**Kick-off: outdoor patrol robot with a camera mast**

Site-security teams need an unmanned, wheeled robot that patrols yards and plant roads and sees over parked cars. We will build 60 a year. The maker is a small sheet-metal and machine shop. It has no injection moulds or press tools, and its deburring tumbler takes only small plates.

- **Fit:** passes an 850 mm gate, a 2.25 m barrier and a lift 1.6 m deep. Turns round in a 1.8 m aisle. Clears 100 mm stones. Weighs 200 kg at most.
- **Travel:** 1 m/s ahead. Climbs 20° slopes, and stands on them at any heading with its power off.
- **Energy:** 5 h per charge at 330 W average, from the sites' 36 V system.
- **View:** cameras at least 1.65 m up. They look all round without unwinding, from 25° below level to 80° above, at 50°/s round and 25°/s up and down.
- **Carries:**
  - a zoom and a thermal camera module, each up to 54 × 58 × 111 mm and 320 g, with 1 kg more at the cameras
  - 10 kg on the mast's top
  - a 150 mm survey antenna with a 5/8-11 socket, at least 400 mm from the mast's centre, with 1 kg there
  - an intercom with a 152 × 80 mm foot and two M5 holes 90 mm apart, 1.2 to 1.6 m up
- **Rough handling:** 250 N forward on the mast's top without tipping on level ground; 200 N down at the antenna and on the nose; 400 N against an end at lamp height.
- **People nearby:** detects anything 250 mm high ahead and stops within 0.5 m from full speed. Where it can't see, no corner exceeds 0.6 m/s and a touch stops it. Stop controls are in reach from both sides.
- **Recovery:** a dead robot can be pushed, or towed up the same slope.
- **Weather:** rain, road spray and dust.
- **Service:** battery and camera head come off on site with hand tools.

The designer's answer:

## What slopes and tight turns ask of the wheels

My mass budget is 155 kg, but a tally of the pieces gives about 178 kg. I size the drives at the limit of 200 kg, or 490 N per wheel.

- Climbing 20°: 200 × 9.81 × sin 20° × 0.245 m / 4 = 41 N m per wheel on average.
- Turning on the spot with 0.8 friction, which drive and side force share: 490 × 0.8 × (290/425) × 0.245 = 66 N m per wheel.
- Towing up the slope: about 700 N.

The aisle decides the steering, and the frame's width decides the drive.

| Choice | Taken | Set aside |
|---|---|---|
| Steering | Four driven wheels, sides at different speeds | Steered front wheels: with a 580 mm wheelbase and 35° lock, the outer corner sweeps at least 3.0 m |
| Wheel drive | Right-angle gearbox, motor upright | In line: the gearbox face is 150 mm from the centreline, so a 148 mm motor leaves 2 mm for the gearbox |
| Body | Welded tube frame, folded skins | Moulded shell: needs moulds |
| Mast | Fixed | Telescopic: sliding seals and moving cables, while a fixed one meets both height limits |
| Head drives | Stepper and self-locking worm | Planetary: runs back under the cameras' weight, so needs a brake |

## From motor to tyre

Tyres 4.50-10, 490 mm across, leave room for a floor 140 mm up. Each 400 W motor gives 1.27 × 70 × 0.85 = 75 N m at the wheel and 1.1 m/s. The gearbox allows 150 N m peak. The spring brake holds 1.3 × 70 = 91 N m.

In a skidding turn, up to 392 N of side force acts at 245 mm radius. With the wheel's overhang it puts about 3.2 kN on the outer 6206 bearing, whose static rating is about 11 kN. Both seats are bored in one chucking. The housing's spigot enters the gearbox bell, so these two turned pieces align the shafts and the welded hub plate does not. An Oldham coupling takes the remaining 0.25 mm.

The wheels have no springs. On uneven ground one may lift.

## Eyes above car roofs

The mast is a 101.6 mm square tube with a 3 mm wall. A push of 250 N at its top gives 183 N m at the foot, about 5 MPa, where welded 6063-T6 yields at about 65. Eight M8 bolts take it through the deck cover into a steel tower on the frame, so the thin cover is only clamped between them.

The mast's top plate is 230 mm square. If it were only as wide as the 180 mm head, the 10 kg on top would have nothing to bolt to. Its rim has eight 6.6 mm holes, in rows 103 mm from the centre. Loads there stay less than 100 mm high, below the cameras' sweep. Each camera's bezel has four M4 holes, 8 mm deep, for the extra 1 kg; they are blind, so that no water gets in.

The head stands on four rubber mounts. A 24-way slip ring lets it turn endlessly. Both axes use the same drive: a NEMA 17 stepper, a 20:30 belt and a 60-tooth worm wheel, 90:1 in all.

| Axis | Needs | Gives |
|---|---|---|
| Pan | About 0.5 N m to reach 60°/s in 0.3 s, plus seal drag | 5 N m rated |
| Tilt | 5 kg at about 35 mm and 1 kg at 136 mm: 3 N m | 8 N m rated at 30°/s |

The worm's 3.6° lead angle locks while friction stays above about 0.06. The shop hobs the wheel straight through, so it is lapped to its worm. I estimate 340 MPa on the flanks at 8 N m, and their wear is untested.

## Antenna and intercom on one bracket

Two tubes and a brace form a four-sided frame with the mast. The upper tube carries the antenna, 470 mm from the mast's centre. The lower carries the intercom at 1.26 m. At 200 N on the antenna, the upper tube alone would see 200 × 0.407 = 81 N m, about 26 MPa, even without the brace.

The bracket sits low for the cameras' sake: 100 mm higher, the antenna would hide the rear view steeper than about 20° down. At 25° down, the lens's lower edge looks over the antenna's far rim at 1,850 − 528 × tan 25° − 29 = 1,575 mm, and the rim ends at 1,562 mm. A wide picture still shows the antenna at its lower edge, and the head masks about 10° more of the low sky ahead of the antenna.

## Seeing and stopping

One safety scanner hangs under a hood at 725 mm. It would miss a person lying down, so a second looks out of the front bumper at 195 mm. Full speed is allowed only straight ahead with both fields clear. Otherwise every corner stays below 0.5 m/s, and foam contact edges at front and rear stop the robot. Two stop buttons act through two channels on contactors, drives, brakes and head motors. A key opens the brakes so that a dead robot can be pushed.

A hard stop down a 20° slope can lift the rear wheels: braking at 3 m/s² acts like a 35° slope, and the loaded robot tips at 25°. To go over, its centre of mass must rise 0.684 m × (1 − cos 5°) = 2.6 mm, which takes 0.23 m/s. In a power cut it first gains 9.81 × sin 20° × 0.03 s = 0.10 m/s, until the brakes close. So the computer, which reads the slope from the navigation unit, takes 0.05 m/s off the 1.1 for each degree downhill. That leaves 0.1 m/s at 20°, or 0.2 when the brakes close. On the level the sum is tighter, 1.10 against 1.12 m/s, so the centre of mass must be measured before the limit is fixed. The 0.03 s is an estimate, to be tested. The safety controller doesn't see the slope, so it won't catch a computer that breaks this limit. It needs a safe tilt sensor; neither that nor the limit is in the model yet.

## Pieces for saw, laser and lathe

| Family | Material | Process and what it asks |
|---|---|---|
| Frame, bumpers, guards, cradle | S235 | Sawn or bent tube and laser-cut plate, welded; straight or mitred ends |
| Skins, wheel walls, tray | 5052 | Laser, fold; large blanks with exposed edges are brushed, as they don't fit the tumbler |
| Mast, bracket and camera tubes | 6063 | Sawn extrusions; one camera section, turned end for end, serves both sides |
| Bells, housings, cheeks, head plates | 6061 | Turned, or laser-cut and milled; related seats in one set-up |
| Axles; hubs and couplings | 42CrMo4; C45 | Turned, with keys |
| Head shafts; worms | 303 stainless; 16MnCr5 | Turned, ground on their seats; worms case-hardened |
| Worm wheels, coupling discs | Phosphor bronze | Turned, then hobbed or slotted |
| Pedestal, head covers | A356 | Sand-cast, with draft, 5 and 4 mm walls and milled joints |
| Gaskets | EPDM, foam | Laser-cut sheet |

Bought: wheels, motors, gearboxes, bearings, seals, battery, cased electronics, scanners, cameras, lamps and fasteners.

## Leads and water

Nine leads reach the mast through one sealed socket. Five go on to the head and lie in a loose coil, so its plug can be drawn up through the rubber boot. The antenna lead ends in a drip loop. Foam tape closes the bay against the wheel wells. Face seals and O-rings close the head.

## Building it and getting back in

Weld and coat the frame, raise the battery from below, then fit drives, bumpers, electronics tray, wheel walls, shell, panels, wheels, mast and head. The battery comes out downward on its cradle, with the robot on stands and the belly pan off. The tray slides out at the rear. The head comes off with four bolts and one plug.

## Check against the brief

| Target | Verdict |
|---|---|
| Gate 850 mm | Met: 742 mm over the wheel caps |
| Barrier 2.25 m | Met: 2,016 mm with the sunshields tilted to their highest |
| Lift 1.6 m, aisle 1.8 m | Met: 1,382 mm long, 1.54 m turning circle |
| Stones 100 mm | Met: 131 mm under the drain valves |
| 200 kg | Met by the 178 kg tally; to be weighed |
| 1 m/s | Met on level ground: 1.1 m/s. Missed on descents steeper than 2°, where the downhill limit is below 1 m/s |
| Climb and hold 20° | The two lower wheels carry up to 0.5 + 620 × tan 20° / 580 = 89% of the load, or 73 N m each. Hold met: 91 N m. Climb to be tested: rolling drag makes it about 76, over the 75 N m rated, so the motors' heating must be worked out; the peak is 150 |
| Stand at any heading on 20° | To be tested: I estimate the centre of mass below 550 mm; the payloads raise it to about 620 mm, which tips at 25° lengthwise |
| 5 h at 330 W | Met when new: 1,800 Wh against 1,650; missed once age or cold takes 9%, so it needs a larger battery |
| Camera height and travel | Met: 1,850 mm; endless; 30° down to 90° up. Over the antenna the view is clear to 26° down |
| Camera speeds | To be tested; designed for 60 and 30°/s |
| Camera, mast-top and antenna payloads | Tilt torque met: 3 N m of 8. Mast strength met: 98 N, against 250 at 5 MPa; the top plate's rim and the bezels' tapped holes take the extra loads; head to be tested with its payload. Module size missed: a body 54 mm wide doesn't pass the sled's rails, 46 mm apart, so the camera section must widen |
| Antenna and intercom positions | Met: 470 mm, 5/8-11 stud; 1.26 m, M5 screws 90 mm apart |
| 250 N at mast top | Met: 406 N m against 178 × 9.81 × 0.29 = 506 that tips it; the centre of mass may lie up to 57 mm ahead of the middle |
| 200 N at antenna | Met: about 26 MPa, below 65 |
| 200 N on nose | Hood met: about 70 MPa at its shallow section, below 193 for 5052-H32; deck under it to be worked out and tested |
| 400 N at an end | Guard 400 × 0.18 / 474 mm³ = 152 MPa at worst, below 235; the panel behind it, with up to 640 N at one upright, to be worked out and tested |
| Detect 250 mm | Met on even ground: scan plane at 195 mm; to be tested over bumps |
| Stop in 0.5 m | To be tested; estimate 0.33 m |
| 0.6 m/s unseen, stop on touch | Limit set at 0.5 m/s. Touch missed at the sides, which have no contact edge; at the ends the edges must grow by 35 mm a side to cover the tyres; their stop is to be tested, estimate 46 mm within 55 mm of give |
| Stop controls on both sides | Met: one button left, one right |
| Push or tow | Release key and bumper hoops provided; push and tow to be tested |
| Weather | To be tested by spray |
| Service with hand tools | Head met; battery missed, as it also needs a trolley jack and stands |

A trade-off I accept: the couplings leave about half a degree of play at each wheel.

Still open:

- Spinning on dry ground at full mass takes 66 of the motors' 75 N m, so grippier ground can exceed their continuous rating. How long they stand that has to be worked out.
- At 0.1 m/s, 10 m down a 20° slope takes 100 s. Unless the buyer allows this, the mass must sit lower or the wheelbase grow.

## Bare sides and the way to the battery

The model that follows has neither change yet. Its release waits for the first, for the buyer's answer on the second, and for the other changes, tests and open points above.

- **Sides:** contact edges must run along both, outside the tyres. The gate leaves (850 − 742) / 2 = 54 mm a side for edge and clearance together, so their give and a slower turn have to be worked out.
- **Battery, a question to the buyer:** may the sites use a trolley jack and stands? If not, frame and drives must make way for it.

design.py (build123d, millimetres) builds the pieces and their assembly, and ends with product, the parts list, where each made piece names the folder of its shop programs. Its other words: bodies: what moves as one, the first standing still; joins: how the copies of a body hold; joints: a tree, each at 0 in the pose drawn; couples: gears, screws, belts and cables; rolls: how it runs on the floor; cables: drawn only; order: each copy with the way it comes from, and how far; show: about six seconds of the product at work; along: threaded on before the wire is fixed; carries: the load of its use; yearly: how many are made in a year; spec: the ratings, loads, sizes and flows of such a product; drives: what moves each axis; tools: tool points with their payload. Part 1 of 6:

FILE: design.py
"""Four-wheel outdoor patrol robot with a camera mast. x is forward, y is to its left, z is up."""

import functools
import math
from bisect import bisect
from itertools import accumulate

from build123d import *


def sin(degrees):
    return math.sin(math.radians(degrees))


def cos(degrees):
    return math.cos(math.radians(degrees))


def tan(degrees):
    return math.tan(math.radians(degrees))


BOTH = (-1, 1)
STANDING = (Align.CENTER, Align.CENTER, Align.MIN)
HANGING = (Align.CENTER, Align.CENTER, Align.MAX)
CLEARANCE = {3: 3.4, 4: 4.5, 5: 5.5, 6: 6.6, 8: 9, 10: 11}
ACCESS = {5: 10, 6: 12, 8: 15}  # lets a screw and its driver through the near wall of a tube
PITCH = {3: 0.5, 4: 0.7, 5: 0.8, 6: 1.0, 8: 1.25, 10: 1.5, 16: 1.5, 20: 1.0}  # 16 and 20 are fine threads
CLINCH_HOLE, CLINCH_BODY = {3: 4.2, 4: 5.4, 5: 6.4}, {3: (6.3, 1.5), 4: (7.9, 2), 5: (8.7, 2)}  # self-clinching nuts
TAPPING_PILOT, TAPPING_CLEARANCE = 3.3, 4.8  # for a 4.2 tapping screw
LEAD_IN, SEAT_PRESS, SEAT_PLAY = 0.6, 0.02, 0.02
CORD, CORD_GROOVE, CORD_GLAND = 3, 4, 2.4  # O-rings of 3 mm cord, squeezed by a fifth

# Wheels: 4.50-10 tyres on 10-inch rims
WHEEL_X, AXLE_Z, TYRE_Y = 290, 245, 310
TYRE_WIDTH, TREAD_BLOCKS = 120, 44
RIM_LIP_R, RIM_SEAT_R, RIM_HALF_WIDTH, SPOKES = 145, 127, 52, 8
WHEEL_TURN = {-1: 8, 1: -4}
STUD_CIRCLE, HUB_PILOT_D = 100, 58

# Frame
TUBE, TUBE_WALL, RAIL, RAIL_WALL, TUBE_R = 25.4, 1.5, 38.1, 2, 3
FRAME_Y, FLOOR_Z, BEAM_END_X, MID_END_X, MID_Z, TRAY_CROSS_Z = 235, 142, 495, 568, 350, 481
POST_X = (-480, -55, 370)
TOWER_HALF, CRADLE_CROSS_X, CRADLE_BOLT_X, LUG_T, LUG_W, LUG_L = 50, 85, 150, 7.94, 30, 50
HUB_PLATE_T, HUB_PLATE_W, HUB_FACE_Y = 4.76, 160, FRAME_Y  # flush with the rails, so that the wheel wall is bonded to it
TAB_T, TAB_W, TAB_DEPTH, TAB_LAP, TAB_X = 6.35, 25, 40, 8, (-420, -80, 60)
TOP_RAIL_X, TOP_RAIL_L = -63, 914
RAIL_TOP = FLOOR_Z + RAIL
RAIL_Z, RAIL_Y = FLOOR_Z + RAIL / 2, FRAME_Y - RAIL / 2
UPPER_Y, INNER_Y = FRAME_Y - TUBE / 2, FRAME_Y - TUBE
BEAM_X = BEAM_END_X - RAIL / 2

# Skins
SKIN, BEND_R = 1.9, 2.5
EDGE_BREAK, RELIEF_EDGE = 0.3, 20  # on the cut edges that a hand meets; the longest edge in a relief, where none does
BODY_X, BODY_Y, DECK_Z, SILL_Z, PANEL_Z = 580, 322, 707, 403, 348
SHOULDER_Z, SHOULDER_ANGLE = 630, 62
TAIL_Z, TAIL_ANGLE = 635, 35  # the slopes of the two ends are measured from upright
CHIN_Z, CHIN_ANGLE, BONNET_Z, BONNET_ANGLE = 620, 33, 658, 72.5
ARCH_R, TRIM_R, TRIM_LAP, TRIM_T, TRIM_LOW_Z = 318, 272, 22, 3, 300
END_FLANGE_W, END_FLANGE_TOP, DECK_FLANGE_W, DECK_FLANGE_Y, DECK_SEAM_Y = 22, 606, 33, 255, 260
DECK_OPENING = (-462, 35, 165)  # from x, to x, half width
END_PLATE_ANGLE, END_PLATE_KNEE_Z = 24.5, 343
WALL_Y, FRAME_TOP = FRAME_Y + SKIN, DECK_Z - SKIN
SEAT_Z = FRAME_TOP - TAB_T  # the top rails lie a tab's thickness under the deck, and seat the wall seals
TAIL_X = -BODY_X + (DECK_Z - TAIL_Z) * tan(TAIL_ANGLE)
BONNET_X = BODY_X - (BONNET_Z - CHIN_Z) * tan(CHIN_ANGLE)
NOSE_X = BONNET_X - (DECK_Z - BONNET_Z) * tan(BONNET_ANGLE)
COVER_Z, COVER_REAR_X, COVER_FRONT_X, COVER_Y, COVER_ANGLE = 855, -428, 20, 148, 64
GASKET_T, GASKET_W, GASKET_SQUEEZE, GASKET_MARGIN = 12, 16, 4.5, 3
SEAL_T, SEAL_H = 11, 25  # foam, squeezed by a quarter between end plate and panel
TAPE_W, TAPE_T, TAPE_SQUEEZE = 12, 9, 1.7  # foam tape between wheel wall and skins
WALL_FLANGE_W, WALL_GAP, WALL_SLOPE_GAP, WALL_NOTCH = 16, TAB_T, 7, 1  # the tape's seats; they lie deeper where the deck's flanges lap
WALL_SCREW_X, CLEAT_Z, CLEAT_W, CLEAT_LEGS, CLEAT_HOLE = (-420, -140, 140, 420), 299, 25, (24, 42), 33
SKIN_STAY_Z, SKIN_STAY_H, SKIN_STAY_CROWN, SKIN_STAY_FOLD, SKIN_STAY_HALF, SKIN_STAY_SCREW_X = 405, 110, 44, 80, 62, 52  # the side skins' stays
HATCH_WINDOW, HATCH_GASKET_T, HATCH_GAP, HATCH_SPACER, HATCH_FRAME_H = (200, 76), 4, 2.5, (5.3, 10), 100
HATCH_W, HATCH_H, HATCH_T, HATCH_DOWN, HATCH_SCREW_Y, HATCH_SCREW_L = 250, 96, 4.76, 96, 112, 16
LID_X, LID_SIZE, LID_LAND, LID_GASKET_T, LID_GAP = 195, (170, 240), 18, 2, 1.4  # over the fuses
STRIP_L, STRIP_W, STRIP_X, STRIP_DOWN, STRIP_EAR, STRIP_EAR_T = 200, 18, -322, 28, 11, 1.5
PANEL_SCREW_Y, PANEL_SCREW_Z, TRIM_SCREW_Z, TRIM_BRACKET = 306, (422, 570), 381, (26, 30)
HOOD_Z, HOOD_Y, HOOD_REAR_X, HOOD_FOOT_X, HOOD_FRONT_X, HOOD_FOOT_W = 760, 130, 290, 358, 565, 22
HOOD_T, HOOD_BEND_R = 3.04, 3.5
SCANNER_X, SCANNER_D, SCANNER_H, SCANNER_CIRCLE = 490, 86, 48, 60
LOW_SCANNER_X, SHELF_Z, SHELF_DEPTH, SCANNER_LEAD_Z = 580, 228, 90, 220  # in the front bumper, behind the contact edge's travel

# Fittings on the skins
LAMP_Y, LAMP_Z, LAMP_D = 248, {-1: 563, 1: 543}, 68
SONAR_Y, SONAR_Z, SIDE_SONAR_Z = 275, 433, 531
MARKER_X, MARKER_Z = 495, 570
BEACON_X, BEACON_Y, BEACON_D, BEACON_H = 158, -180, 104, 115
STOP_X, STOP_Y = 264, 175
RESET_X, RELEASE_X = 205, 150  # on the left of the deck
SONAR_BOX_Y, SONAR_BOX_Z, SONAR_BOX_HOLES = -158, 420, (90, 74)
POWER_Y, POWER_Z, POWER_SCREW_Y = 125, 440, 27  # isolator and charging socket
POWER_FLANGE, POWER_HOLE = (2 * POWER_SCREW_Y + 14, 50), 38
WASHER_T, WASHER_GAP = 1, 0.8  # rubber under each fitting, squeezed by a fifth
WASHERS = {  # bore, outside, and the fittings that they seal
    "Lamp washer": (12, 64, "Tail lamp", "Headlamp"),
    "Marker washer": (12, 28, "Side marker"),
    "Sensor washer": (20, 28, "Sonar", "Parking camera"),
    "Beacon washer": (20, 100, "Beacon base"),
    "Button washer": (22, 29, "Stop button", "Reset button", "Release key"),
    "Gland washer": (16, 20, "Deck gland"),
}
FAN_Y, FAN_DOWN, FAN_T, FAN_HOLES, FAN_WINDOW, FILTER_SIZE = -68, 75, 25, 71.5, 76, (92, 30)
DRIVER_X, BRAKE_UNIT_X, DRIVER_Z, DRIVER_SIZE, DRIVER_HOLES = (-170, 130), -340, 440, (140, 84, 36), (126, 60)
GROMMET_AT = ((-510, 563), (-510, 480), (0, 600), (510, 543), (510, 480), (460, 570))  # one lead in each
DRAIN_X, DRAIN_HOLE = 400, 16

# Guards and bumpers
GUARD_D, GUARD_WALL, GUARD_BEND_R, GUARD_Y, GUARD_H, GUARD_OFF, GUARD_Z = 22.225, 1.5, 45, 330, 134, 24, {-1: 569, 1: 545}
UPRIGHT_Y, UPRIGHT_T, UPRIGHT_BEND_R, UPRIGHT_H, UPRIGHT_DEPTH, UPRIGHT_FOOT, UPRIGHT_HOLES = 150, 3.04, 3.5, 122, 38, 30, (18, 70)
BUMPER_Z, BUMPER_PLATE_T, CARRIER_X, CARRIER_T, CARRIER_Y = 158, 7.94, 606, 4.76, 320
STUB_Y, BUMPER_BOLT_Y, EDGE_SCREW_Y = (-220, -110, 0, 110, 220), (-165, -55, 55, 165), (-290, -165, 165, 290)
EDGE_DEPTH, EDGE_H, EDGE_Y = 80, 44, 335
LEG_Y, LEG_FOOT_X, LEG_LEAN, STAY, STAY_WALL, STAY_R, STAY_FOOT_X, STAY_LEAN = 110, 592, -17, 15.875, 1.2, 2, 512, 24
HOOP_X, HOOP_Z, HOOP_MIDDLE, HOOP_TURN, HOOP_END = 574, 290, 140, 14, 56
CABLE_HOLE, BUSH_WALL, BUSH_GRIP = 10, 1.5, 0.4
LEAD_D, LAMP_LEAD_D, HEAD_LEAD_D = 4, 3.5, 3  # bushes and glands close on these
JACK_PAD, JACK_PAD_T = (40, 36), 4.76
STUB_TOP = BUMPER_Z + TUBE / 2
LEG_RISE = HOOP_Z - GUARD_D / 2 - STUB_TOP
STAY_RISE = (LEG_FOOT_X - TUBE / 2 / cos(LEG_LEAN) - STAY_FOOT_X) / (tan(STAY_LEAN) - tan(LEG_LEAN))

# Wheel drive, measured along the axle from the robot's middle
WHEEL_RATIO = 70
GEARBOX_D, GEARBOX_FACE, GEARBOX_PILOT_D, GEARBOX_CIRCLE, MOTOR_Y, MOTOR_RISE = 80, 150, 60, 70, 52, 75
MOTOR_SQUARE, MOTOR_L, MOTOR_CIRCLE, MOTOR_PILOT_D, MOTOR_SHAFT_D = 60, 148, 70, 50, 14  # 60 mm servo flange
BELL_D, BELL_FLOOR, FLANGE_D, FLANGE_T, FLANGE_CIRCLE, SPIGOT_D = 94, 8, 126, 12, 106, 84
HUB_PLATE_BORE = SPIGOT_D + 0.1  # with room for what welding draws it out of round
HOUSING_IN, HOUSING_OUT, HOUSING_D, HOUSING_SHOULDER_D = 222, 296, 80, 56
AXLE_D, AXLE_BEARING_D, AXLE_BEARING_W, BEARING_AT = 30, 62, 16, (226, 268)  # bearings 6206
COLLAR_D, COLLAR_END, STUB_SHAFT_D, AXLE_IN, AXLE_STEP, AXLE_OUT = 40, 298, 25, 185, 215, 362
HUB_FLANGE_D, HUB_FLANGE_T, HUB_FACE, HUB_END, HUB_BOSS_D, HUB_WASHER = 124, 10, 322, 330, 52, (21, 50, 6)
COUPLING_D, COUPLING_L, COUPLING_BOSS_D, COUPLING_BOSS_L, COUPLING_IN, COUPLING_PRESS = 58, 22, 42, 12, 154, 0.03  # Oldham coupling
DOG_W, DOG_H, DOG_PLAY, DOG_BORE, DOG_LEAD_IN = 16, 7.5, 0.12, 33, 1
DISC_BORE, DISC_FLOAT = STUB_SHAFT_D + 0.5, 0.5
DISC_AT = COUPLING_IN + COUPLING_L + DISC_FLOAT
DISC_T = AXLE_STEP - COUPLING_L - DISC_FLOAT - DISC_AT
KEY_W, KEY_H, KEY_SEAT, KEY_L, KEY_AT = 8, 7, 4, 28, 314  # DIN 6885 keys
COUPLING_KEY_L, COUPLING_KEY_AT = 20, (COUPLING_IN + COUPLING_L / 2, AXLE_STEP - COUPLING_L / 2)
SEAL_AT, SEAL_W, O_RING_AT = 288, 7, HUB_FACE_Y - HUB_PLATE_T / 2
O_RING_GROOVE, CIRCLIP_GROOVE, KEYWAY_DEPTH = (2.7, 1.6), (2.15, 65), 3.3  # width and depth for a 2 mm cord; width and diameter to DIN 472
BEARING_END = BEARING_AT[1] + AXLE_BEARING_W
BELL_TOP = HUB_FACE_Y - HUB_PLATE_T

# Battery and electronics
BATTERY_SIZE, PAD_T, PAD_GAP, BOX_PLAY, BOX_FOOT_Y, TERMINAL_Z, HANDLE_Z = (240, 320, 170), 5, 3.5, 1, 180, 50, 110
BOX_TOP = RAIL_TOP + BATTERY_SIZE[2] + PAD_GAP + SKIN
MOUNT_D, MOUNT_H, MOUNT_THREAD, TRAY_MOUNT_Y = 25, 25, 10, 150
TRAY_T, TRAY_Y, TRAY_LIP, TRAY_OVERHANG = 2.28, 190, 24, 25
TRAY_Z = TRAY_CROSS_Z + TUBE + MOUNT_H
TRAY_TOP = TRAY_Z + TRAY_T
TRAY_WINDOWS = ((-300, 18, 260, 60), (335, 30, 90, 130))
EAR, EAR_T, SOCKET, SOCKET_H, SOCKET_PITCH, SOCKET_ROW = 14, 2, 13, 8, 17, 9
UNITS = {  # x, y, length, width, height, sockets
    "Computer": (-335, -105, 190, 130, 60, 6),
    "Ethernet switch": (-380, 115, 125, 75, 30, 7),
    "Radio": (-230, 115, 100, 70, 28, 3),
    "Navigation unit": (-150, -110, 90, 60, 30, 3),
    "Converter 24 V": (-60, 135, 130, 76, 38, 4),
    "Converter 12 V": (-20, 40, 130, 76, 38, 7),
    "Safety relay": (225, -125, 160, 70, 75, 17),
    "Contactor": (110, 142, 104, 58, 62, 5),
    "Second contactor": (255, 142, 104, 58, 62, 5),
    "Precharge resistor": (335, -62, 50, 30, 16, 2),
    "Fuse block": (195, 55, 110, 56, 36, 6),
    "Drive fuses": (195, -25, 125, 50, 36, 7),
}
CONTROLLER_AT, CONTROLLER_SIZE, HEAD_BOARD_Y, HEAD_BOARD_SIZE = (25, -110), (140, 90), -42, (84, 44)
BOARD_T, BOARD_R, BOARD_MARGIN, STANDOFF_H = 1.6, 3, 4.5, 10
CONTROLLER_PLUGS = {
    "supply": (-53, 37), **{name: (16 * k - 32, 38) for k, name in enumerate(("headlamps", "tail lamps", "markers", "beacon", "strips", "fans"))},
    **{name: (23 * k - 42, -38) for k, name in enumerate(("computer", "head", "sonars", "CAN", "safety"))},
}
HEAD_BOARD_PLUGS = {"supply": (-37.5, 2), "cameras": (33, 8), "pan encoder": (-27, 17), "pan motor": (-14, 17), "tilt motor": (14, 17), "tilt encoder": (27, 17)}

# Mast and outrigger
MAST_X, MAST, MAST_WALL, MAST_R, MAST_TOP, MAST_BORE = -80, 101.6, 3, 6, 1618, 70
FOOT, FOOT_T, FOOT_BOLT, SPACER_T, SPACER_WINDOW, TOWER_PLATE, TOWER_T = 200, 12.7, 82, 19.05, 130, 190, 7.94
MAST_RING, MAST_RING_R, BOLT_SEAL_T, WEEP_D, WEEP_H = 186, 14, 1, 4, 3
MAST_SOCKET_D, MAST_SOCKET_HOLES, MAST_SOCKET_FLANGE, MAST_SOCKET_H, MAST_PLUG_L = 40, 38, (50, 3), 20, 60
MAST_SCREW_Z = (910, 1054)  # two blanking screws, which carry no load and are set finger-tight with sealant
HEAD_PLATE, TOP_PLATE_T, HEAD_BOLT = 180, 6.35, 73
MAST_PLATE, RIM_BOLT = 230, 103  # the rim outside the head takes loads on the mast's top
TOP_WINDOW, TOP_WINDOW_R, BOOT_COLLAR_D, BOOT_COLLAR_WALL, BOOT_COLLAR_H = 94, 35, 120.65, 3, 12.7
UPPER_Z, LOWER_Z, TIP_X, KNEE_X, BRACE_ANGLE = 1468, 1238, -585, -338, 47  # low enough for the cameras to look over the antenna at 25 degrees down
PAD_W, PAD_H, MAST_PAD_T, PAD_SCREW_Y, ARM_CABLE_HOLE = 88, 60, 6.35, 35, 16
ANTENNA_X, ANTENNA_D, TIP_PLATE, TIP_T, POST_D, POST_H, POST_STUD = -550, 150, (56, 50), 7.94, 25, 26, 15.875
POST_PITCH, POST_STUD_L, POST_RELIEF, POST_SPIGOT_D = 2.309, 20, (12.6, 4), 10  # 5/8-11 UNC; diameter and width of its relief
INTERCOM_X, INTERCOM_SIZE, INTERCOM_HOLES = -222, (152, 80, 75), 90
EARTH_SCREW_AT, BOOM_DRAIN_X, BOOM_DRAIN_D = (-192, 1244), -568, 12
WHIP_AT, WHIP_H, WHIP_HOLE_AT = (-37, -72), 575, (-10, 965)
FOOT_Z = COVER_Z + SPACER_T
MAST_Z = FOOT_Z + FOOT_T
ARM_ROOT_X = MAST_X - MAST / 2 - 2 * MAST_PAD_T

# Head, measured from the top of its base plate
PAN_ANGLE, TILT_DOWN, TILT_H = 16, 8, 191
BASE_T, BOOT_D, BOOT_WALL, BOOT_SQUEEZE = 9.53, 126, 3, 1.4
PEDESTAL_R, PEDESTAL_TOP_R, PEDESTAL_H, PEDESTAL_WALL, PEDESTAL_FLANGE_T, PEDESTAL_EDGE, CEILING = 85, 80, 91.5, 5, 8, 2, 77
TEST_PLUG_Z, TEST_PLUG_ANGLE = 61, 205
PEDESTAL_LEAN = (PEDESTAL_R - PEDESTAL_TOP_R) / PEDESTAL_H
HEAD_Z = MAST_TOP + TOP_PLATE_T + MOUNT_H + BASE_T
COVER_WALL, BARREL_R, BARREL_Y, CROWN, COVER_BOSS_D = 4, 68, 70, 57, 12
COVER_PLAY, NECK_BAND, SEAM_GAP, SEAM_GASKET_T, SEAM_GASKET_W, SEAM_SET_BACK = 0.3, 108, 3.2, 4, 5, 1
HEAD_ROWS = [(94, -78, 78, -78, 78, 2, 0), (112, -76, 76, -76, 76, 2.1, 0), (138, -72, 72, -71, 71, 2.7, 0), (166, -70, 70, -68, 68, 4, 0), (TILT_H + CROWN, -BARREL_Y, BARREL_Y, -BARREL_R, BARREL_R, 5, 0)]
CAMERA_Y, CAMERA_R, CAMERA_REAR, CAMERA_FRONT, CAMERA_WALL = 134, 50, -55, 123, 3.5
CAMERA_PAD, CAMERA_PAD_H, CAMERA_FLAT, CAMERA_ROOF, PORT_R, PORT_D, CAMERA_CABLE_HOLE = 49, 72, 42, 38, 43.5, 9, 16
CAP_T, BEZEL_T, WINDOW_D, WINDOW_T, CAMERA_GASKET_T, CAMERA_GASKET_GAP = 10, 12, 60, 3, 1, 0.85
PAYLOAD_CIRCLE = 82  # tapped holes in each bezel, for extra loads at the cameras
SHIELD_T, SHIELD_R, SHIELD_FLAT, SHIELD_REAR, SHIELD_FRONT, SHIELD_SKIRT, SHIELD_INNER_ANGLE, SHIELD_SCREW_AT = 1.21, 48, 8, -70, 156, 16, 45, (-30, 95)

# Inside of the head
SHAFT_D, SHAFT_BORE, SHAFT_SHOULDER_D, SHAFT_COLLAR_D, SHAFT_COLLAR_H = 25, 12, 28.4, 30, 47
GEAR_BORE, END_BORE, HUB_PLAY = 26, 23, 0.03  # each hub slides onto a step of its own; only the bearings' seats are 25
SLIM_D, SLIM_W, SLIM_RING_D, SLIM_SHOULDER_D = 37, 7, 28.8, 33  # bearing 6805
WORM_BEARING_D, WORM_BEARING_W, WORM_SHOULDER_D, WORM_SPAN = 19, 6, 16, 24  # bearing 698
SPRING_GAP, SPRING_T, SPRING_W, SPRING_BITE = 1.2, 0.4, 3, 0.15  # wave springs
LOW_KEY_H, LOW_KEY_SEAT, LOW_KEY_L, LOW_KEYWAY_DEPTH = 5, 3.1, 14, 2.1  # DIN 6885-3 keys
GEAR_KEY_Z, TURNTABLE_KEY_Z, FLANGE_KEY_Y = 57, 96, 72
GEAR_MODULE, GEAR_TEETH, GEAR_W, GEAR_HUB_D, BACKLASH = 1, 60, 10, 40, 0.02
WORM_PITCH_D, WORM_L, WORM_JOURNAL_D, WORM_COLLAR_D, WORM_Z, STEPPER_Z = 16, 28, 8, 11, 61, 23
LEAD_ANGLE = math.degrees(math.asin(GEAR_MODULE / WORM_PITCH_D))
WORM_LEAD = math.pi * GEAR_MODULE / cos(LEAD_ANGLE)
WORM_GROOVE = WORM_LEAD / 2 + BACKLASH / 2 - 2.5 * GEAR_MODULE * tan(20)
GEAR_PITCH_R = GEAR_TEETH * GEAR_MODULE / cos(LEAD_ANGLE) / 2
WORM_Y, GEAR_TOP = GEAR_PITCH_R + WORM_PITCH_D / 2, WORM_Z + GEAR_W / 2
CARRIER_ENDS, CARRIER_PORTAL, CARRIER_W, CARRIER_H, PORTAL_H, CARRIER_STEP, MESH_WINDOW = (-36, 32), (-27, 24), 44.45, 75, 46, 13, (46, 13)
CARRIER_FEET, CARRIER_SCREW_Y, CARRIER_HOLE = [(end + inside) / 2 for end, inside in zip(CARRIER_ENDS, CARRIER_PORTAL)], 7.5, 4.8
JACK_Y, JACK_Z, JACK_POCKET_D, PLUG_THREAD, PLUG_L, PLUG_NOSE, PLUG_HEX = 15, 3, 5, 20, 8, 2, 10
STEPPER_SQUARE, STEPPER_L, STEPPER_HOLES, STEPPER_PILOT_D, STEPPER_SHAFT_D = 42.3, 48, 31, 22, 5  # NEMA 17
STEPPER_SEAT_D, BELT_TAKE_UP, SHAFT_GATE = STEPPER_PILOT_D + 0.5, 2, 7  # the stepper slides in slots to set its belt
PULLEY_TEETH, BELT_PITCH, PULLEY_AT, PULLEY_HUB, PULLEY_W, BELT_W, BELT_T = (20, 30), 2, 33, 6, 7, 6, 1.2
TURNTABLE_R, TURNTABLE_Z, TURNTABLE_T, TURNTABLE_BOSS, TURNTABLE_BOSS_H = 70, 97, 9, (76, 112), 12
TURNTABLE_NECK_D, TURNTABLE_NECK_H = 29.6, 2  # passes through the wave spring
SEAL_HUB_D, FACE_SEAL_D, FACE_SEAL_W, FACE_SEAL_H = 40, 57, 4.5, 5.5  # axial face seal RB 40: its steel case is 4.5 wide, and it is fitted 5.5 wide
SEAL_SEAT_D, SEAL_SEAT_BORE, SEAL_SEAT_Y, SEAT_RING_Y = 62, 43, 71, 67.5
CHEEK_Y, CHEEK_T, CHEEK_X, CHEEK_TOP, CHEEK_FOOT_HOLES, COVER_SCREW_Z, COVER_SEAT = 46, 9.53, 36, 44, 36, (124, 208), 44
TILT_FLANGE_R, TILT_FLANGE_CIRCLE, TILT_SHOULDER, TILT_SHAFT_END, DOG_POINT, TILT_CABLE_Y, TILT_CABLE_HOLE = 35, 54, 57, 84.5, (3.5, 2.5), -24, 11
TILT_RANGE, STOP_PIN_D, STOP_PIN_L, STOP_PIN_Z, STOP_R, STOP_MARGIN = (-30, 90), 6, 24, 6, 26, 3  # from level; the stops stand 3 degrees beyond
STOP_ANGLE = (TILT_RANGE[1] - TILT_RANGE[0]) / 2 + STOP_MARGIN + math.degrees(math.asin(STOP_PIN_D / STOP_R))
RING_R, RING_H, READER_R, READER_HOLES, READER_H = 22, 11, 32, 16, 9
SLIP_RING_CIRCLE, BASE_CABLE_AT, BASE_CABLE_HOLE, HEAD_SOCKET_AT, HEAD_PLUG_L, DOWEL_D, DOWEL_AT = 46, (-39, 0), 20, (35.5, -12), 50, 4, (58, 80)
DOWEL_SLOT_L, DOWEL_SLOT_ANGLE = 5, math.degrees(math.atan2(DOWEL_AT[1], DOWEL_AT[0]))
BASE_BUSH_SQUEEZE, BASE_BUSH_CIRCLE = 0.8, 10
SLED_Y, SLED_HALF, SLED_WING, SLED_PLAY, MODULE_HOLES_AT, MODULE_FRONT, LENS_PAD_D, LENS_PAD_T = -29, 22, 25, 0.4, (30, 80), 123, (43, 51.5), 10
TURNTABLE_TOP, SEAL_SEAT_CIRCLE = TURNTABLE_Z + TURNTABLE_T, (SEAL_SEAT_D + SEAL_SEAT_BORE) / 2
TILT_FLANGE_IN, TILT_FLANGE_OUT = SEAL_SEAT_Y + FACE_SEAL_H, CAMERA_Y - CAMERA_PAD


# ---------------------------------------------------------------- Places


def at(origin, up=(0, 0, 1), across=None):
    """A place whose z axis points up. For a screw that is away from the work."""
    return Location(Plane(origin=origin, x_dir=across, z_dir=up))


def up_of(place):
    return Plane(place).z_dir


def behind(place, depth):
    """The place on the far face of the work, turned over."""
    return place * Pos(0, 0, -depth) * Rot(180, 0, 0)


def circle_of(place, diameter, count=4, start=45):
    return [place * Rot(0, 0, start + 360 * k / count) * Pos(diameter / 2, 0, 0) for k in range(count)]


def grid_of(place, wide, high):
    return [place * Pos(i * wide / 2, j * high / 2, 0) for i in BOTH for j in BOTH]


def along_x(x, y, z):
    return at((x, y, z), (1, 0, 0), (0, 1, 0))


def along_y(x, y, z):
    return at((x, y, z), (0, 1, 0), (0, 0, 1))


def leaning(x, y, z, lean):
    """A member that starts at x, y, z and leans forward from upright."""
    return Pos(x, y, z) * Rot(0, lean, 0)


def on_panel(end, y, z):
    return at((end * BODY_X, y, z), (end, 0, 0), (0, end, 0))


def on_side(side, x, z, y=BODY_Y):
    return at((x, side * y, z), (0, side, 0), (-side, 0, 0))


def on_slope(end, y, down):
    x, angle = (NOSE_X, BONNET_ANGLE) if end > 0 else (TAIL_X, TAIL_ANGLE)
    return at((x + end * down * sin(angle), y, DECK_Z - down * cos(angle)), (end * cos(angle), 0, sin(angle)), (0, end, 0))


def on_end_plate(y, z):
    """A place on the slope of the front end plate; its x axis points up the slope."""
    x = MID_END_X + SKIN - (END_PLATE_KNEE_Z - z) * tan(END_PLATE_ANGLE)
    return at((x, y, z), (cos(END_PLATE_ANGLE), 0, -sin(END_PLATE_ANGLE)), (sin(END_PLATE_ANGLE), 0, cos(END_PLATE_ANGLE)))


def on_cover(x, y, heading, down):
    """A place on a sloping face of the deck cover, down from the point x, y of its top edge."""
    return Pos(x, y, COVER_Z) * Rot(0, 0, heading - 90) * Rot(-COVER_ANGLE, 0, 0) * Pos(0, down, 0)


HOME = Location()
DOWN = (0, 0, -1)
ENDS = [Rot(0, 0, 180), HOME]  # rear, front
CORNERS = [(end, side) for side in BOTH for end in BOTH]
AXLES = [at((end * WHEEL_X, 0, AXLE_Z), (0, side, 0), (0, 0, 1)) for end, side in CORNERS]
WHEELS = [axle * Rot(0, 0, side * WHEEL_TURN[end]) for axle, (end, side) in zip(AXLES, CORNERS)]
MOTORS = [at((end * WHEEL_X, side * MOTOR_Y, AXLE_Z + MOTOR_RISE), DOWN, (-end, 0, 0)) for end, side in CORNERS]
GUARDS = [on_panel(end, 0, GUARD_Z[end]) for end in BOTH]
HATCH_SEAT = on_cover(COVER_REAR_X, 0, 180, HATCH_DOWN)
HATCH = HATCH_SEAT * Pos(0, 0, HATCH_GAP + HATCH_T)
LID = Pos(LID_X, 0, DECK_Z + LID_GAP + SKIN)
VENTS = [on_panel(1, FAN_Y, GUARD_Z[1]), on_cover(COVER_FRONT_X, 0, 0, FAN_DOWN) * Rot(0, 0, 180)]  # air in, air out
SCANNER_HOLES = circle_of(HOME, SCANNER_CIRCLE, 3, 180)
HEAD = Pos(MAST_X, 0, HEAD_Z)
PAN = HEAD * Rot(0, 0, PAN_ANGLE)
TILT = PAN * Pos(0, 0, TILT_H) * Rot(0, TILT_DOWN, 0)
CHEEKS = [PAN * at((0, side * CHEEK_Y, TILT_H), (0, -side, 0), (-side, 0, 0)) for side in BOTH]
DRIVES = [HEAD, CHEEKS[0]]  # the worm lies along x, and the output along z
OUTPUT_TURN = [PAN_ANGLE, TILT_DOWN]
OUTPUTS = [drive * Rot(0, 0, turn) for drive, turn in zip(DRIVES, OUTPUT_TURN)]
WORM_AXES = [drive * at((0, WORM_Y, WORM_Z), (1, 0, 0), (0, -1, 0)) for drive in DRIVES]
WORMS = [axis * Rot(0, 0, GEAR_TEETH * turn) for axis, turn in zip(WORM_AXES, OUTPUT_TURN)]
STEPPERS = [drive * at((CARRIER_PORTAL[1], WORM_Y, STEPPER_Z), (1, 0, 0), (0, -1, 0)) for drive in DRIVES]
CARRIERS = [drive * Pos(0, WORM_Y, 0) for drive in DRIVES]
READERS = [HEAD * Pos(0, 0, CEILING), DRIVES[1] * Pos(0, 0, 2 * CHEEK_Y)]
TILT_ENDS = [TILT * at((0, 0, 0), (0, side, 0), (1, 0, 0)) for side in BOTH]
CAMERAS = [TILT * along_x(0, side * CAMERA_Y, 0) for side in BOTH]
COVERS = [PAN * at((0, 0, 0), (end, 0, 0), (0, 0, 1)) for end in BOTH]
CAP_AT, BEZEL_AT = CAMERA_REAR - CAMERA_GASKET_GAP, CAMERA_FRONT + CAMERA_GASKET_GAP
WINDOW_AT = BEZEL_AT + BEZEL_T - 2 * WINDOW_T
SHIELD_Y = SHIELD_FLAT + SHIELD_R


def board_holes(place, size):
    return grid_of(place, size[0] - 2 * BOARD_MARGIN, size[1] - 2 * BOARD_MARGIN)


def key_at(place, diameter, depth, z):
    """The floor of a keyseat on the +x side of a shaft."""
    return place * at((diameter / 2 - depth, 0, z), (1, 0, 0), (0, 0, 1))


def sockets_of(name):
    """Where a unit's sockets lie on its top, in one row or two."""
    count = UNITS[name][5]
    rows = math.ceil(count / SOCKET_ROW)
    across = math.ceil(count / rows)
    return [((k - (across - 1) / 2) * SOCKET_PITCH, (2 * row - rows + 1) * SOCKET_PITCH) for row in range(rows) for k in range(across)][:count]


def unit_screws(x, y, length, width, *_):
    return [Pos(x + end * (length + EAR) / 2, y + end * width / 4, TRAY_TOP + EAR_T) for end in BOTH]


AT = {
    # Frame
    "Lower rail": [turn * along_x(0, RAIL_Y, RAIL_Z) for turn in ENDS],
    "End beam": [turn * along_y(BEAM_X, 0, RAIL_Z) for turn in ENDS],
    "Cradle lug": [at((end * CRADLE_BOLT_X, side * BOX_FOOT_Y, RAIL_TOP), across=(side, 0, 0)) for end, side in CORNERS],
    "Hub plate": [axle * Pos(0, 0, BELL_TOP) for axle in AXLES],
    "Middle rail": [turn * along_x(0, UPPER_Y, MID_Z + TUBE / 2) for turn in ENDS],
    "End cross tube": [turn * along_y(MID_END_X - TUBE / 2, 0, MID_Z + TUBE / 2) for turn in ENDS],
    "Post": [Pos(x, side * UPPER_Y, (MID_Z + SEAT_Z) / 2) for side in BOTH for x in POST_X],
    "Tray cross tube": [along_y(x, 0, TRAY_CROSS_Z + TUBE / 2) for x in POST_X[::2]],
    "Top rail": [Pos(TOP_RAIL_X, 0, 0) * turn * along_x(0, UPPER_Y, SEAT_Z - TUBE / 2) for turn in ENDS],
    "Top cross tube": [along_y(x, 0, FRAME_TOP - TUBE / 2) for x in POST_X[::2]],
    "Tower beam": [along_y(MAST_X + end * TOWER_HALF, 0, FRAME_TOP - RAIL / 2) for end in BOTH],
    "Tower post": grid_of(Pos(MAST_X, 0, (FRAME_TOP + COVER_Z - SKIN - TOWER_T) / 2), 2 * TOWER_HALF, 2 * TOWER_HALF),
    "Tower plate": [Pos(MAST_X, 0, COVER_Z - SKIN - TOWER_T)],
    "Shell tab": [at((x, side * (INNER_Y + TAB_LAP - TAB_DEPTH / 2), FRAME_TOP), across=(side, 0, 0)) for side in BOTH for x in TAB_X] + [Pos(POST_X[2] - (TUBE + TAB_W) / 2, 0, FRAME_TOP)],
    # Skins
    "Belly pan": [HOME],
    "Pan screw": [at((x, side * RAIL_Y, FLOOR_Z - SKIN), DOWN) for side in BOTH for x in (-340, 0, 340)] + [at((end * BEAM_X, side * 100, FLOOR_Z - SKIN), DOWN) for end, side in CORNERS],
    "Drain valve": [at((end * DRAIN_X, 0, FLOOR_Z - SKIN), DOWN) for end in BOTH],
    "Right wheel wall": [HOME],
    "Left wheel wall": [HOME],
    "Wall screw": [on_side(side, x, z, WALL_Y) for side in BOTH for z, row in ((RAIL_Z, WALL_SCREW_X), (MID_Z + TUBE / 2, (-530, 0, 530)), (SEAT_Z - TUBE / 2, [TOP_RAIL_X + x for x in WALL_SCREW_X])) for x in row],
    "Grommet": [on_side(side, x, z, WALL_Y) for side in BOTH for x, z in GROMMET_AT],
    "Wall seal": [Pos(0, side * (FRAME_Y - TUBE_R - TAPE_W / 2), 0) for side in BOTH],
    "End plate": ENDS[:1],
    "Front end plate": ENDS[1:],
    "Plate grommet": [on_end_plate(0, SCANNER_LEAD_Z)],
    "Wall cleat": [ENDS[end > 0] * behind(on_end_plate(end * side * FRAME_Y, CLEAT_Z), SKIN) * Rot(0, 0, 90 * end * side) for end in BOTH for side in BOTH],
    "End plate screw": [turn * place for turn in ENDS for side in BOTH for place in (Pos(BEAM_X - 4, side * 130, RAIL_TOP + SKIN), along_x(MID_END_X + SKIN, side * 170, MID_Z + TUBE / 2))],
    "Panel seal": [turn * along_x((MID_END_X + BODY_X - SEAL_T) / 2, 0, MID_Z + TUBE / 2) for turn in ENDS],
    "Deck": [HOME],
    "Right side skin": [HOME],
    "Left side skin": [HOME],
    "Arch trim": [Pos(0, -BODY_Y + SKIN + TRIM_T, 0), Pos(0, BODY_Y - SKIN, 0)],
    "Skin stay": [behind(on_side(side, 0, SKIN_STAY_Z), SKIN + TRIM_T) for side in BOTH],
    "Stay screw": [on_side(side, k * SKIN_STAY_SCREW_X, MID_Z + TUBE / 2, WALL_Y + SKIN) for side in BOTH for k in BOTH],
    "Rear panel": [HOME],
    "Front panel": [HOME],
    "Panel screw": [place for end in BOTH for side in BOTH for place in (*[on_panel(end, side * PANEL_SCREW_Y, z) for z in PANEL_SCREW_Z], on_slope(end, side * 170, 17))],
    "Trim screw": [on_panel(-1, side * PANEL_SCREW_Y, TRIM_SCREW_Z) for side in BOTH],
    "Trim bracket": [at((SKIN - BODY_X, side * (BODY_Y - SKIN - TRIM_T), TRIM_SCREW_Z), (1, 0, 0), (0, side, 0)) for side in BOTH],
    "Deck cover": [HOME],
    "Cover gasket": [Pos((COVER_REAR_X + COVER_FRONT_X) / 2, 0, DECK_Z)],
    "Hatch frame": [behind(HATCH_SEAT, SKIN)],
    "Hatch gasket": [HATCH_SEAT * Pos(0, 0, (HATCH_GAP - HATCH_GASKET_T) / 4)],
    "Hatch spacer": [HATCH_SEAT * Pos(side * HATCH_SCREW_Y, 0, 0) for side in BOTH],
    "Hatch": [HATCH],
    "Hatch knob": [HATCH * Pos(HATCH_SCREW_Y, 0, 0)],
    "Hatch screw": [HATCH * Pos(-HATCH_SCREW_Y, 0, 0)],
    "Lid gasket": [Pos(LID_X, 0, DECK_Z)],
    "Service lid": [LID],
    "Lid screw": [LID * Pos(i * (LID_SIZE[0] - LID_LAND) / 2, j * (LID_SIZE[1] - LID_LAND) / 2, 0) for i in BOTH for j in (-1, 0, 1)],
    "Light strip": [on_cover(STRIP_X, side * COVER_Y, 90 * side, STRIP_DOWN) for side in BOTH],
    "Scanner hood": [HOME],
    "Hood screw": grid_of(Pos((HOOD_REAR_X + HOOD_FOOT_X) / 2, 0, DECK_Z + HOOD_T), 44, 2 * (HOOD_Y + 15)),
    "Laser scanner": [Pos(SCANNER_X, 0, HOOD_Z - HOOD_T), Pos(LOW_SCANNER_X, 0, SHELF_Z)],
    "Deck gland": [Pos(HOOD_REAR_X + 20, 60, DECK_Z)],
    # Lamps, sensors and switches
    "Tail lamp": [on_panel(-1, side * LAMP_Y, LAMP_Z[-1]) for side in BOTH],
    "Headlamp": [on_panel(1, side * LAMP_Y, LAMP_Z[1]) for side in BOTH],
    "Side marker": [on_side(side, MARKER_X, MARKER_Z) for side in BOTH],
    "Sonar": [on_panel(end, k * SONAR_Y, SONAR_Z) for end in BOTH for k in (-1, 0, 1)] + [on_side(side, 0, SIDE_SONAR_Z) for side in BOTH],
    "Parking camera": [on_panel(end, 0, LAMP_Z[end]) for end in BOTH],
    "Beacon base": [Pos(BEACON_X, BEACON_Y, DECK_Z)],
    "Stop button": [Pos(STOP_X, side * STOP_Y, DECK_Z) for side in BOTH],
    "Reset button": [Pos(RESET_X, STOP_Y, DECK_Z)],
    "Release key": [Pos(RELEASE_X, STOP_Y, DECK_Z)],
    "Sonar controller": [behind(on_panel(-1, SONAR_BOX_Y, SONAR_BOX_Z), SKIN)],
    "Sonar controller screw": grid_of(on_panel(-1, SONAR_BOX_Y, SONAR_BOX_Z), *SONAR_BOX_HOLES),
    "Isolator": [behind(on_panel(1, POWER_Y, POWER_Z), SKIN)],
    "Charging socket": [behind(on_panel(1, -POWER_Y, POWER_Z), SKIN)],
    "Power screw": [on_panel(1, side * POWER_Y + k * POWER_SCREW_Y, POWER_Z) for side in BOTH for k in BOTH],
    # Guards and bumpers
    "Guard ring": [guard * Pos(0, 0, GUARD_OFF) for guard in GUARDS],
    "Guard upright": [guard * Rot(0, 0, turn) * Pos(UPRIGHT_Y, 0, 0) for guard in GUARDS for turn in (0, 180)],
    "Bumper plate": [turn * along_x(BEAM_END_X, 0, RAIL_Z) for turn in ENDS],
    "Bumper stub": [turn * along_x((BEAM_END_X + BUMPER_PLATE_T + CARRIER_X) / 2, y, BUMPER_Z) for turn in ENDS for y in STUB_Y],
    "Bumper carrier": [turn * along_x(CARRIER_X, 0, BUMPER_Z - 3) for turn in ENDS],
    "Bumper leg": [turn * leaning(LEG_FOOT_X, side * LEG_Y, STUB_TOP, LEG_LEAN) for turn in ENDS for side in BOTH],
    "Bumper stay": [turn * leaning(STAY_FOOT_X, side * LEG_Y, STUB_TOP, STAY_LEAN) for turn in ENDS for side in BOTH],
    "Bumper hoop": [turn * Pos(HOOP_X, 0, HOOP_Z) for turn in ENDS],
    "Scanner shelf": [Pos(LOW_SCANNER_X, 0, SHELF_Z)],
    "Jack pad": [turn * Pos(BEAM_END_X + BUMPER_PLATE_T + JACK_PAD[0] / 2 + 5, side * STUB_Y[-1], STUB_TOP - TUBE) for turn in ENDS for side in BOTH],
    "Bumper bolt": [turn * at((BEAM_END_X - RAIL_WALL, y, RAIL_Z), (-1, 0, 0)) for turn in ENDS for y in BUMPER_BOLT_Y],
    "Beam bush": [turn * at((BEAM_END_X - RAIL, 0, RAIL_Z), (-1, 0, 0)) for turn in ENDS],
    # Wheel drives
    "Bell": AXLES,
    "Gearbox case": AXLES,
    "Gearbox output": [wheel * Rot(0, 0, 90) for wheel in WHEELS],
    "Gearbox input": MOTORS,
    "Gearbox screw": [place for axle in AXLES for place in circle_of(axle * Pos(0, 0, GEARBOX_FACE + BELL_FLOOR), GEARBOX_CIRCLE)],
    "Motor case": MOTORS,
    "Motor rotor": MOTORS,
    "Motor screw": [place for motor in MOTORS for place in circle_of(behind(motor, 7), MOTOR_CIRCLE)],
    "Coupling": [place for wheel in WHEELS for place in (wheel * Pos(0, 0, COUPLING_IN) * Rot(0, 0, 90), behind(wheel, -AXLE_STEP))],
    "Coupling disc": [wheel * Pos(0, 0, DISC_AT) for wheel in WHEELS],
    "Bell screw": [place for axle in AXLES for place in circle_of(axle * Pos(0, 0, HUB_FACE_Y), FLANGE_CIRCLE, 2, 90)],
    "Coupling key": [key_at(wheel * Rot(0, 0, turn), STUB_SHAFT_D, KEY_SEAT, z) for wheel in WHEELS for turn, z in zip((90, 0), COUPLING_KEY_AT)],
    "Drive key": [key_at(wheel, AXLE_D, KEY_SEAT, KEY_AT) for wheel in WHEELS],
    "Bearing housing": AXLES,
    "Housing bolt": [place for axle in AXLES for place in circle_of(axle * Pos(0, 0, HUB_FACE_Y + FLANGE_T), FLANGE_CIRCLE)],
    "Housing O-ring": [axle * Pos(0, 0, O_RING_AT) for axle in AXLES],
    "Wheel bearing outer": [axle * Pos(0, 0, z) for axle in AXLES for z in BEARING_AT],
    "Wheel bearing inner": [wheel * Pos(0, 0, z) for wheel in WHEELS for z in BEARING_AT],
    "Outer spacer": [axle * Pos(0, 0, BEARING_AT[0] + AXLE_BEARING_W) for axle in AXLES],
    "Inner spacer": [wheel * Pos(0, 0, BEARING_AT[0] + AXLE_BEARING_W) for wheel in WHEELS],
    "Circlip": [axle * Pos(0, 0, BEARING_END) for axle in AXLES],
    "Lip seal": [axle * Pos(0, 0, SEAL_AT) for axle in AXLES],
    "Axle": WHEELS,
    "Lock nut": [behind(wheel, -BEARING_AT[0]) for wheel in WHEELS],
    "Hub": WHEELS,
    "Hub washer": [wheel * Pos(0, 0, HUB_END) for wheel in WHEELS],
    "Hub nut": [wheel * Pos(0, 0, HUB_END + HUB_WASHER[2]) for wheel in WHEELS],
    "Wheel stud": [place for wheel in WHEELS for place in circle_of(behind(wheel * Pos(0, 0, HUB_FACE), HUB_FLANGE_T), STUD_CIRCLE, start=-180 / SPOKES)],
    "Rim": [wheel * Pos(0, 0, TYRE_Y) for wheel in WHEELS],
    "Wheel nut": [place for wheel in WHEELS for place in circle_of(wheel * Pos(0, 0, HUB_FACE + 15), STUD_CIRCLE, start=180 / SPOKES)],
    # Battery and electronics
    "Cradle rail": [turn * along_x(0, BOX_FOOT_Y, RAIL_TOP - TUBE / 2) for turn in ENDS],
    "Cradle cross tube": [along_y(end * CRADLE_CROSS_X, 0, RAIL_TOP - TUBE / 2) for end in BOTH],
    "Battery": [Pos(0, 0, RAIL_TOP)],
    "Battery pad": [Pos(0, 0, BOX_TOP - SKIN - PAD_T)],
    "Battery box": [HOME],
    "Battery nut": grid_of(Pos(0, 0, RAIL_TOP + SKIN), 2 * CRADLE_CROSS_X, 2 * BOX_FOOT_Y),
    "Tray": [HOME],
    "Rubber mount": [Pos(x, side * TRAY_MOUNT_Y, TRAY_Z - MOUNT_H) for x in POST_X[::2] for side in BOTH] + grid_of(HEAD * Pos(0, 0, -BASE_T - MOUNT_H), 2 * HEAD_BOLT, 2 * HEAD_BOLT),
    **{name: [Pos(x, y, TRAY_TOP)] for name, (x, y, *_) in UNITS.items()},
    "Unit screw": [place for unit in UNITS.values() for place in unit_screws(*unit)],
    "Controller board": [Pos(*CONTROLLER_AT, TRAY_TOP + STANDOFF_H)],
    "Head board": [HEAD * Pos(0, HEAD_BOARD_Y, STANDOFF_H)],
    "Servo driver": [behind(on_side(side, x, DRIVER_Z, WALL_Y), SKIN) for side in BOTH for x in DRIVER_X],
    "Brake chopper": [behind(on_side(-1, BRAKE_UNIT_X, DRIVER_Z, WALL_Y), SKIN)],
    "Brake release": [behind(on_side(1, BRAKE_UNIT_X, DRIVER_Z, WALL_Y), SKIN)],
    "Driver screw": [place for side in BOTH for x in (BRAKE_UNIT_X, *DRIVER_X) for place in grid_of(on_side(side, x, DRIVER_Z, WALL_Y), *DRIVER_HOLES)],
    "Fan": [VENTS[0] * Pos(0, 0, -SKIN - FAN_T), behind(VENTS[1], SKIN)],  # the first blows into the body, the second out of it
    "Fan filter": VENTS,
    "Fan screw": [place for vent in VENTS for place in grid_of(behind(vent, SKIN + FAN_T), FAN_HOLES, FAN_HOLES)],
    # Mast and outrigger
    "Mast spacer": [Pos(MAST_X, 0, COVER_Z)],
    "Mast foot": [Pos(MAST_X, 0, FOOT_Z)],
    "Mast O-ring": [Pos(MAST_X, 0, z) for z in (COVER_Z + CORD_GLAND / 2, FOOT_Z - CORD_GLAND / 2)],
    "Bolt seal": [Pos(MAST_X + i * FOOT_BOLT, j * FOOT_BOLT, MAST_Z) for i in (-1, 0, 1) for j in (-1, 0, 1) if i or j],
    "Mast socket": [at((MAST_X, 0, FOOT_Z), DOWN, (1, 0, 0))],
    "Socket screw": grid_of(at((MAST_X, 0, FOOT_Z - MAST_SOCKET_FLANGE[1]), DOWN, (1, 0, 0)), MAST_SOCKET_HOLES, MAST_SOCKET_HOLES),
    "Mast screw": [at((MAST_X - MAST / 2, 0, z), (-1, 0, 0)) for z in MAST_SCREW_Z],
    "Mast tube": [Pos(MAST_X, 0, MAST_Z)],
    "Mast top plate": [Pos(MAST_X, 0, MAST_TOP)],
    "Boot collar": [Pos(MAST_X, 0, MAST_TOP + TOP_PLATE_T)],

    "Mast pad": [at((MAST_X - MAST / 2, 0, z), (-1, 0, 0), (0, -1, 0)) for z in (LOWER_Z, UPPER_Z)],
    "Outrigger screw": [at((ARM_ROOT_X, side * PAD_SCREW_Y, z), (-1, 0, 0)) for z in (LOWER_Z, UPPER_Z) for side in BOTH],
    "Outrigger boom": [leaning(ARM_ROOT_X, 0, UPPER_Z, -90)],
    "Outrigger shelf": [leaning(ARM_ROOT_X, 0, LOWER_Z, -90)],
    "Outrigger brace": [leaning(KNEE_X, 0, LOWER_Z, BRACE_ANGLE - 90)],
    "Boom plug": [leaning(TIP_X, 0, UPPER_Z, -90)],
    "Tip plate": [Pos(ANTENNA_X, 0, UPPER_Z + RAIL / 2)],
    "Antenna post": [Pos(ANTENNA_X, 0, UPPER_Z + RAIL / 2 + TIP_T)],
    "Satellite antenna": [Pos(ANTENNA_X, 0, UPPER_Z + RAIL / 2 + TIP_T + POST_H)],
    "Intercom": [Pos(INTERCOM_X, 0, LOWER_Z + RAIL / 2)],
    "Intercom screw": [at((INTERCOM_X + k * INTERCOM_HOLES / 2, 0, LOWER_Z + RAIL / 2 - RAIL_WALL), DOWN) for k in BOTH],
    "Earth screw": [on_side(-1, *EARTH_SCREW_AT, RAIL / 2)],
    "Whip antenna": [Pos(MAST_X + WHIP_AT[0], WHIP_AT[1], MAST_Z)],
    "Whip bush": [on_side(-1, MAST_X + WHIP_HOLE_AT[0], WHIP_HOLE_AT[1], MAST / 2)],
    # Head
    "Boot": [HEAD * Pos(0, 0, -BASE_T - MOUNT_H)],
    "Head base": [HEAD],
    "Head dowel": [HEAD * Pos(k * DOWEL_AT[0], k * DOWEL_AT[1], -6) for k in BOTH],
    "Pedestal": [HEAD],
    "Pedestal screw": [HEAD * Pos(k * DOWEL_AT[0], -k * DOWEL_AT[1], PEDESTAL_FLANGE_T) for k in BOTH],
    "Test plug": [HEAD * Rot(0, 0, TEST_PLUG_ANGLE) * along_x(PEDESTAL_R - PEDESTAL_LEAN * TEST_PLUG_Z, 0, TEST_PLUG_Z)],
    "Base bush": [HEAD * Pos(*BASE_CABLE_AT)],
    "Head socket": [behind(HEAD * Pos(*HEAD_SOCKET_AT), BASE_T)],
    "Head bolt": grid_of(HEAD * Pos(0, 0, PEDESTAL_FLANGE_T), 2 * HEAD_BOLT, 2 * HEAD_BOLT),
    "Slip ring stator": [HEAD * Pos(0, 0, -BASE_T)],
    "Slip ring rotor": [PAN * Pos(0, 0, -BASE_T)],
    "Slip ring screw": circle_of(behind(HEAD, BASE_T + 2.5), SLIP_RING_CIRCLE, 3, 60),
    "Slip ring set screw": [PAN * at((SHAFT_BORE / 2 + 6, 0, 6), (1, 0, 0))],
    "Spindle": [PAN],
    "Spindle washer": [PAN * Pos(0, 0, TURNTABLE_TOP)],
    "Spindle nut": [PAN * Pos(0, 0, TURNTABLE_TOP + 3)],
    "Wave spring": [HEAD * Pos(0, 0, CEILING + SLIM_W), CHEEKS[1] * Pos(0, 0, -SLIM_W - SPRING_GAP)],
    "Spindle bearing outer": [HEAD * Pos(0, 0, CEILING)],
    "Spindle bearing inner": [PAN * Pos(0, 0, CEILING)],
    "Slim bearing outer": [place * Pos(0, 0, -7) for place in (HEAD, *CHEEKS)],
    "Worm wheel": [output * Pos(0, 0, WORM_Z) for output in OUTPUTS],
    "Shaft key": [
        key_at(OUTPUTS[0], GEAR_BORE, LOW_KEY_SEAT, GEAR_KEY_Z), key_at(OUTPUTS[0], END_BORE, LOW_KEY_SEAT, TURNTABLE_KEY_Z),
        key_at(OUTPUTS[1], GEAR_BORE, LOW_KEY_SEAT, GEAR_KEY_Z), *[key_at(end, END_BORE, LOW_KEY_SEAT, FLANGE_KEY_Y) for end in TILT_ENDS],
    ],
    "Encoder ring": [reader * Rot(0, 0, turn) for reader, turn in zip(READERS, OUTPUT_TURN)],
    "Encoder head": READERS,
    "Encoder screw": [behind(reader * Pos(k * READER_HOLES / 2, -READER_R, 0), READER_H - 4) for reader in READERS for k in BOTH],
    "Worm carrier": CARRIERS,
    "Carrier dowel": [carrier * Pos(x, y, -6) for carrier in CARRIERS for x, y in zip(CARRIER_FEET, (JACK_Y, 0))],
    "Jack screw": [carrier * along_y(CARRIER_FEET[0], JACK_Y + DOWEL_D / 2 + 5, JACK_Z) for carrier in CARRIERS],
    "Worm plug": [behind(axis, WORM_SPAN + WORM_BEARING_W) for axis in WORM_AXES],
    "Plate screw": [behind(carrier * Pos(x, k * CARRIER_SCREW_Y, 0), BASE_T) for carrier in CARRIERS for x in CARRIER_FEET for k in BOTH],
    "Worm": WORMS,
    "Worm bearing outer": [axis * Pos(0, 0, z) for axis in WORM_AXES for z in (-WORM_SPAN - WORM_BEARING_W, WORM_SPAN)],
    "Stepper case": STEPPERS,
    "Stepper rotor": STEPPERS,
    "Stepper screw": [place for stepper in STEPPERS for place in grid_of(stepper * Pos(0, 0, CARRIER_ENDS[1] - CARRIER_PORTAL[1]), STEPPER_HOLES, STEPPER_HOLES)],
    "Motor pulley": [stepper * Pos(0, 0, PULLEY_AT - CARRIER_PORTAL[1]) for stepper in STEPPERS],
    "Worm pulley": [worm * Pos(0, 0, PULLEY_AT) for worm in WORMS],
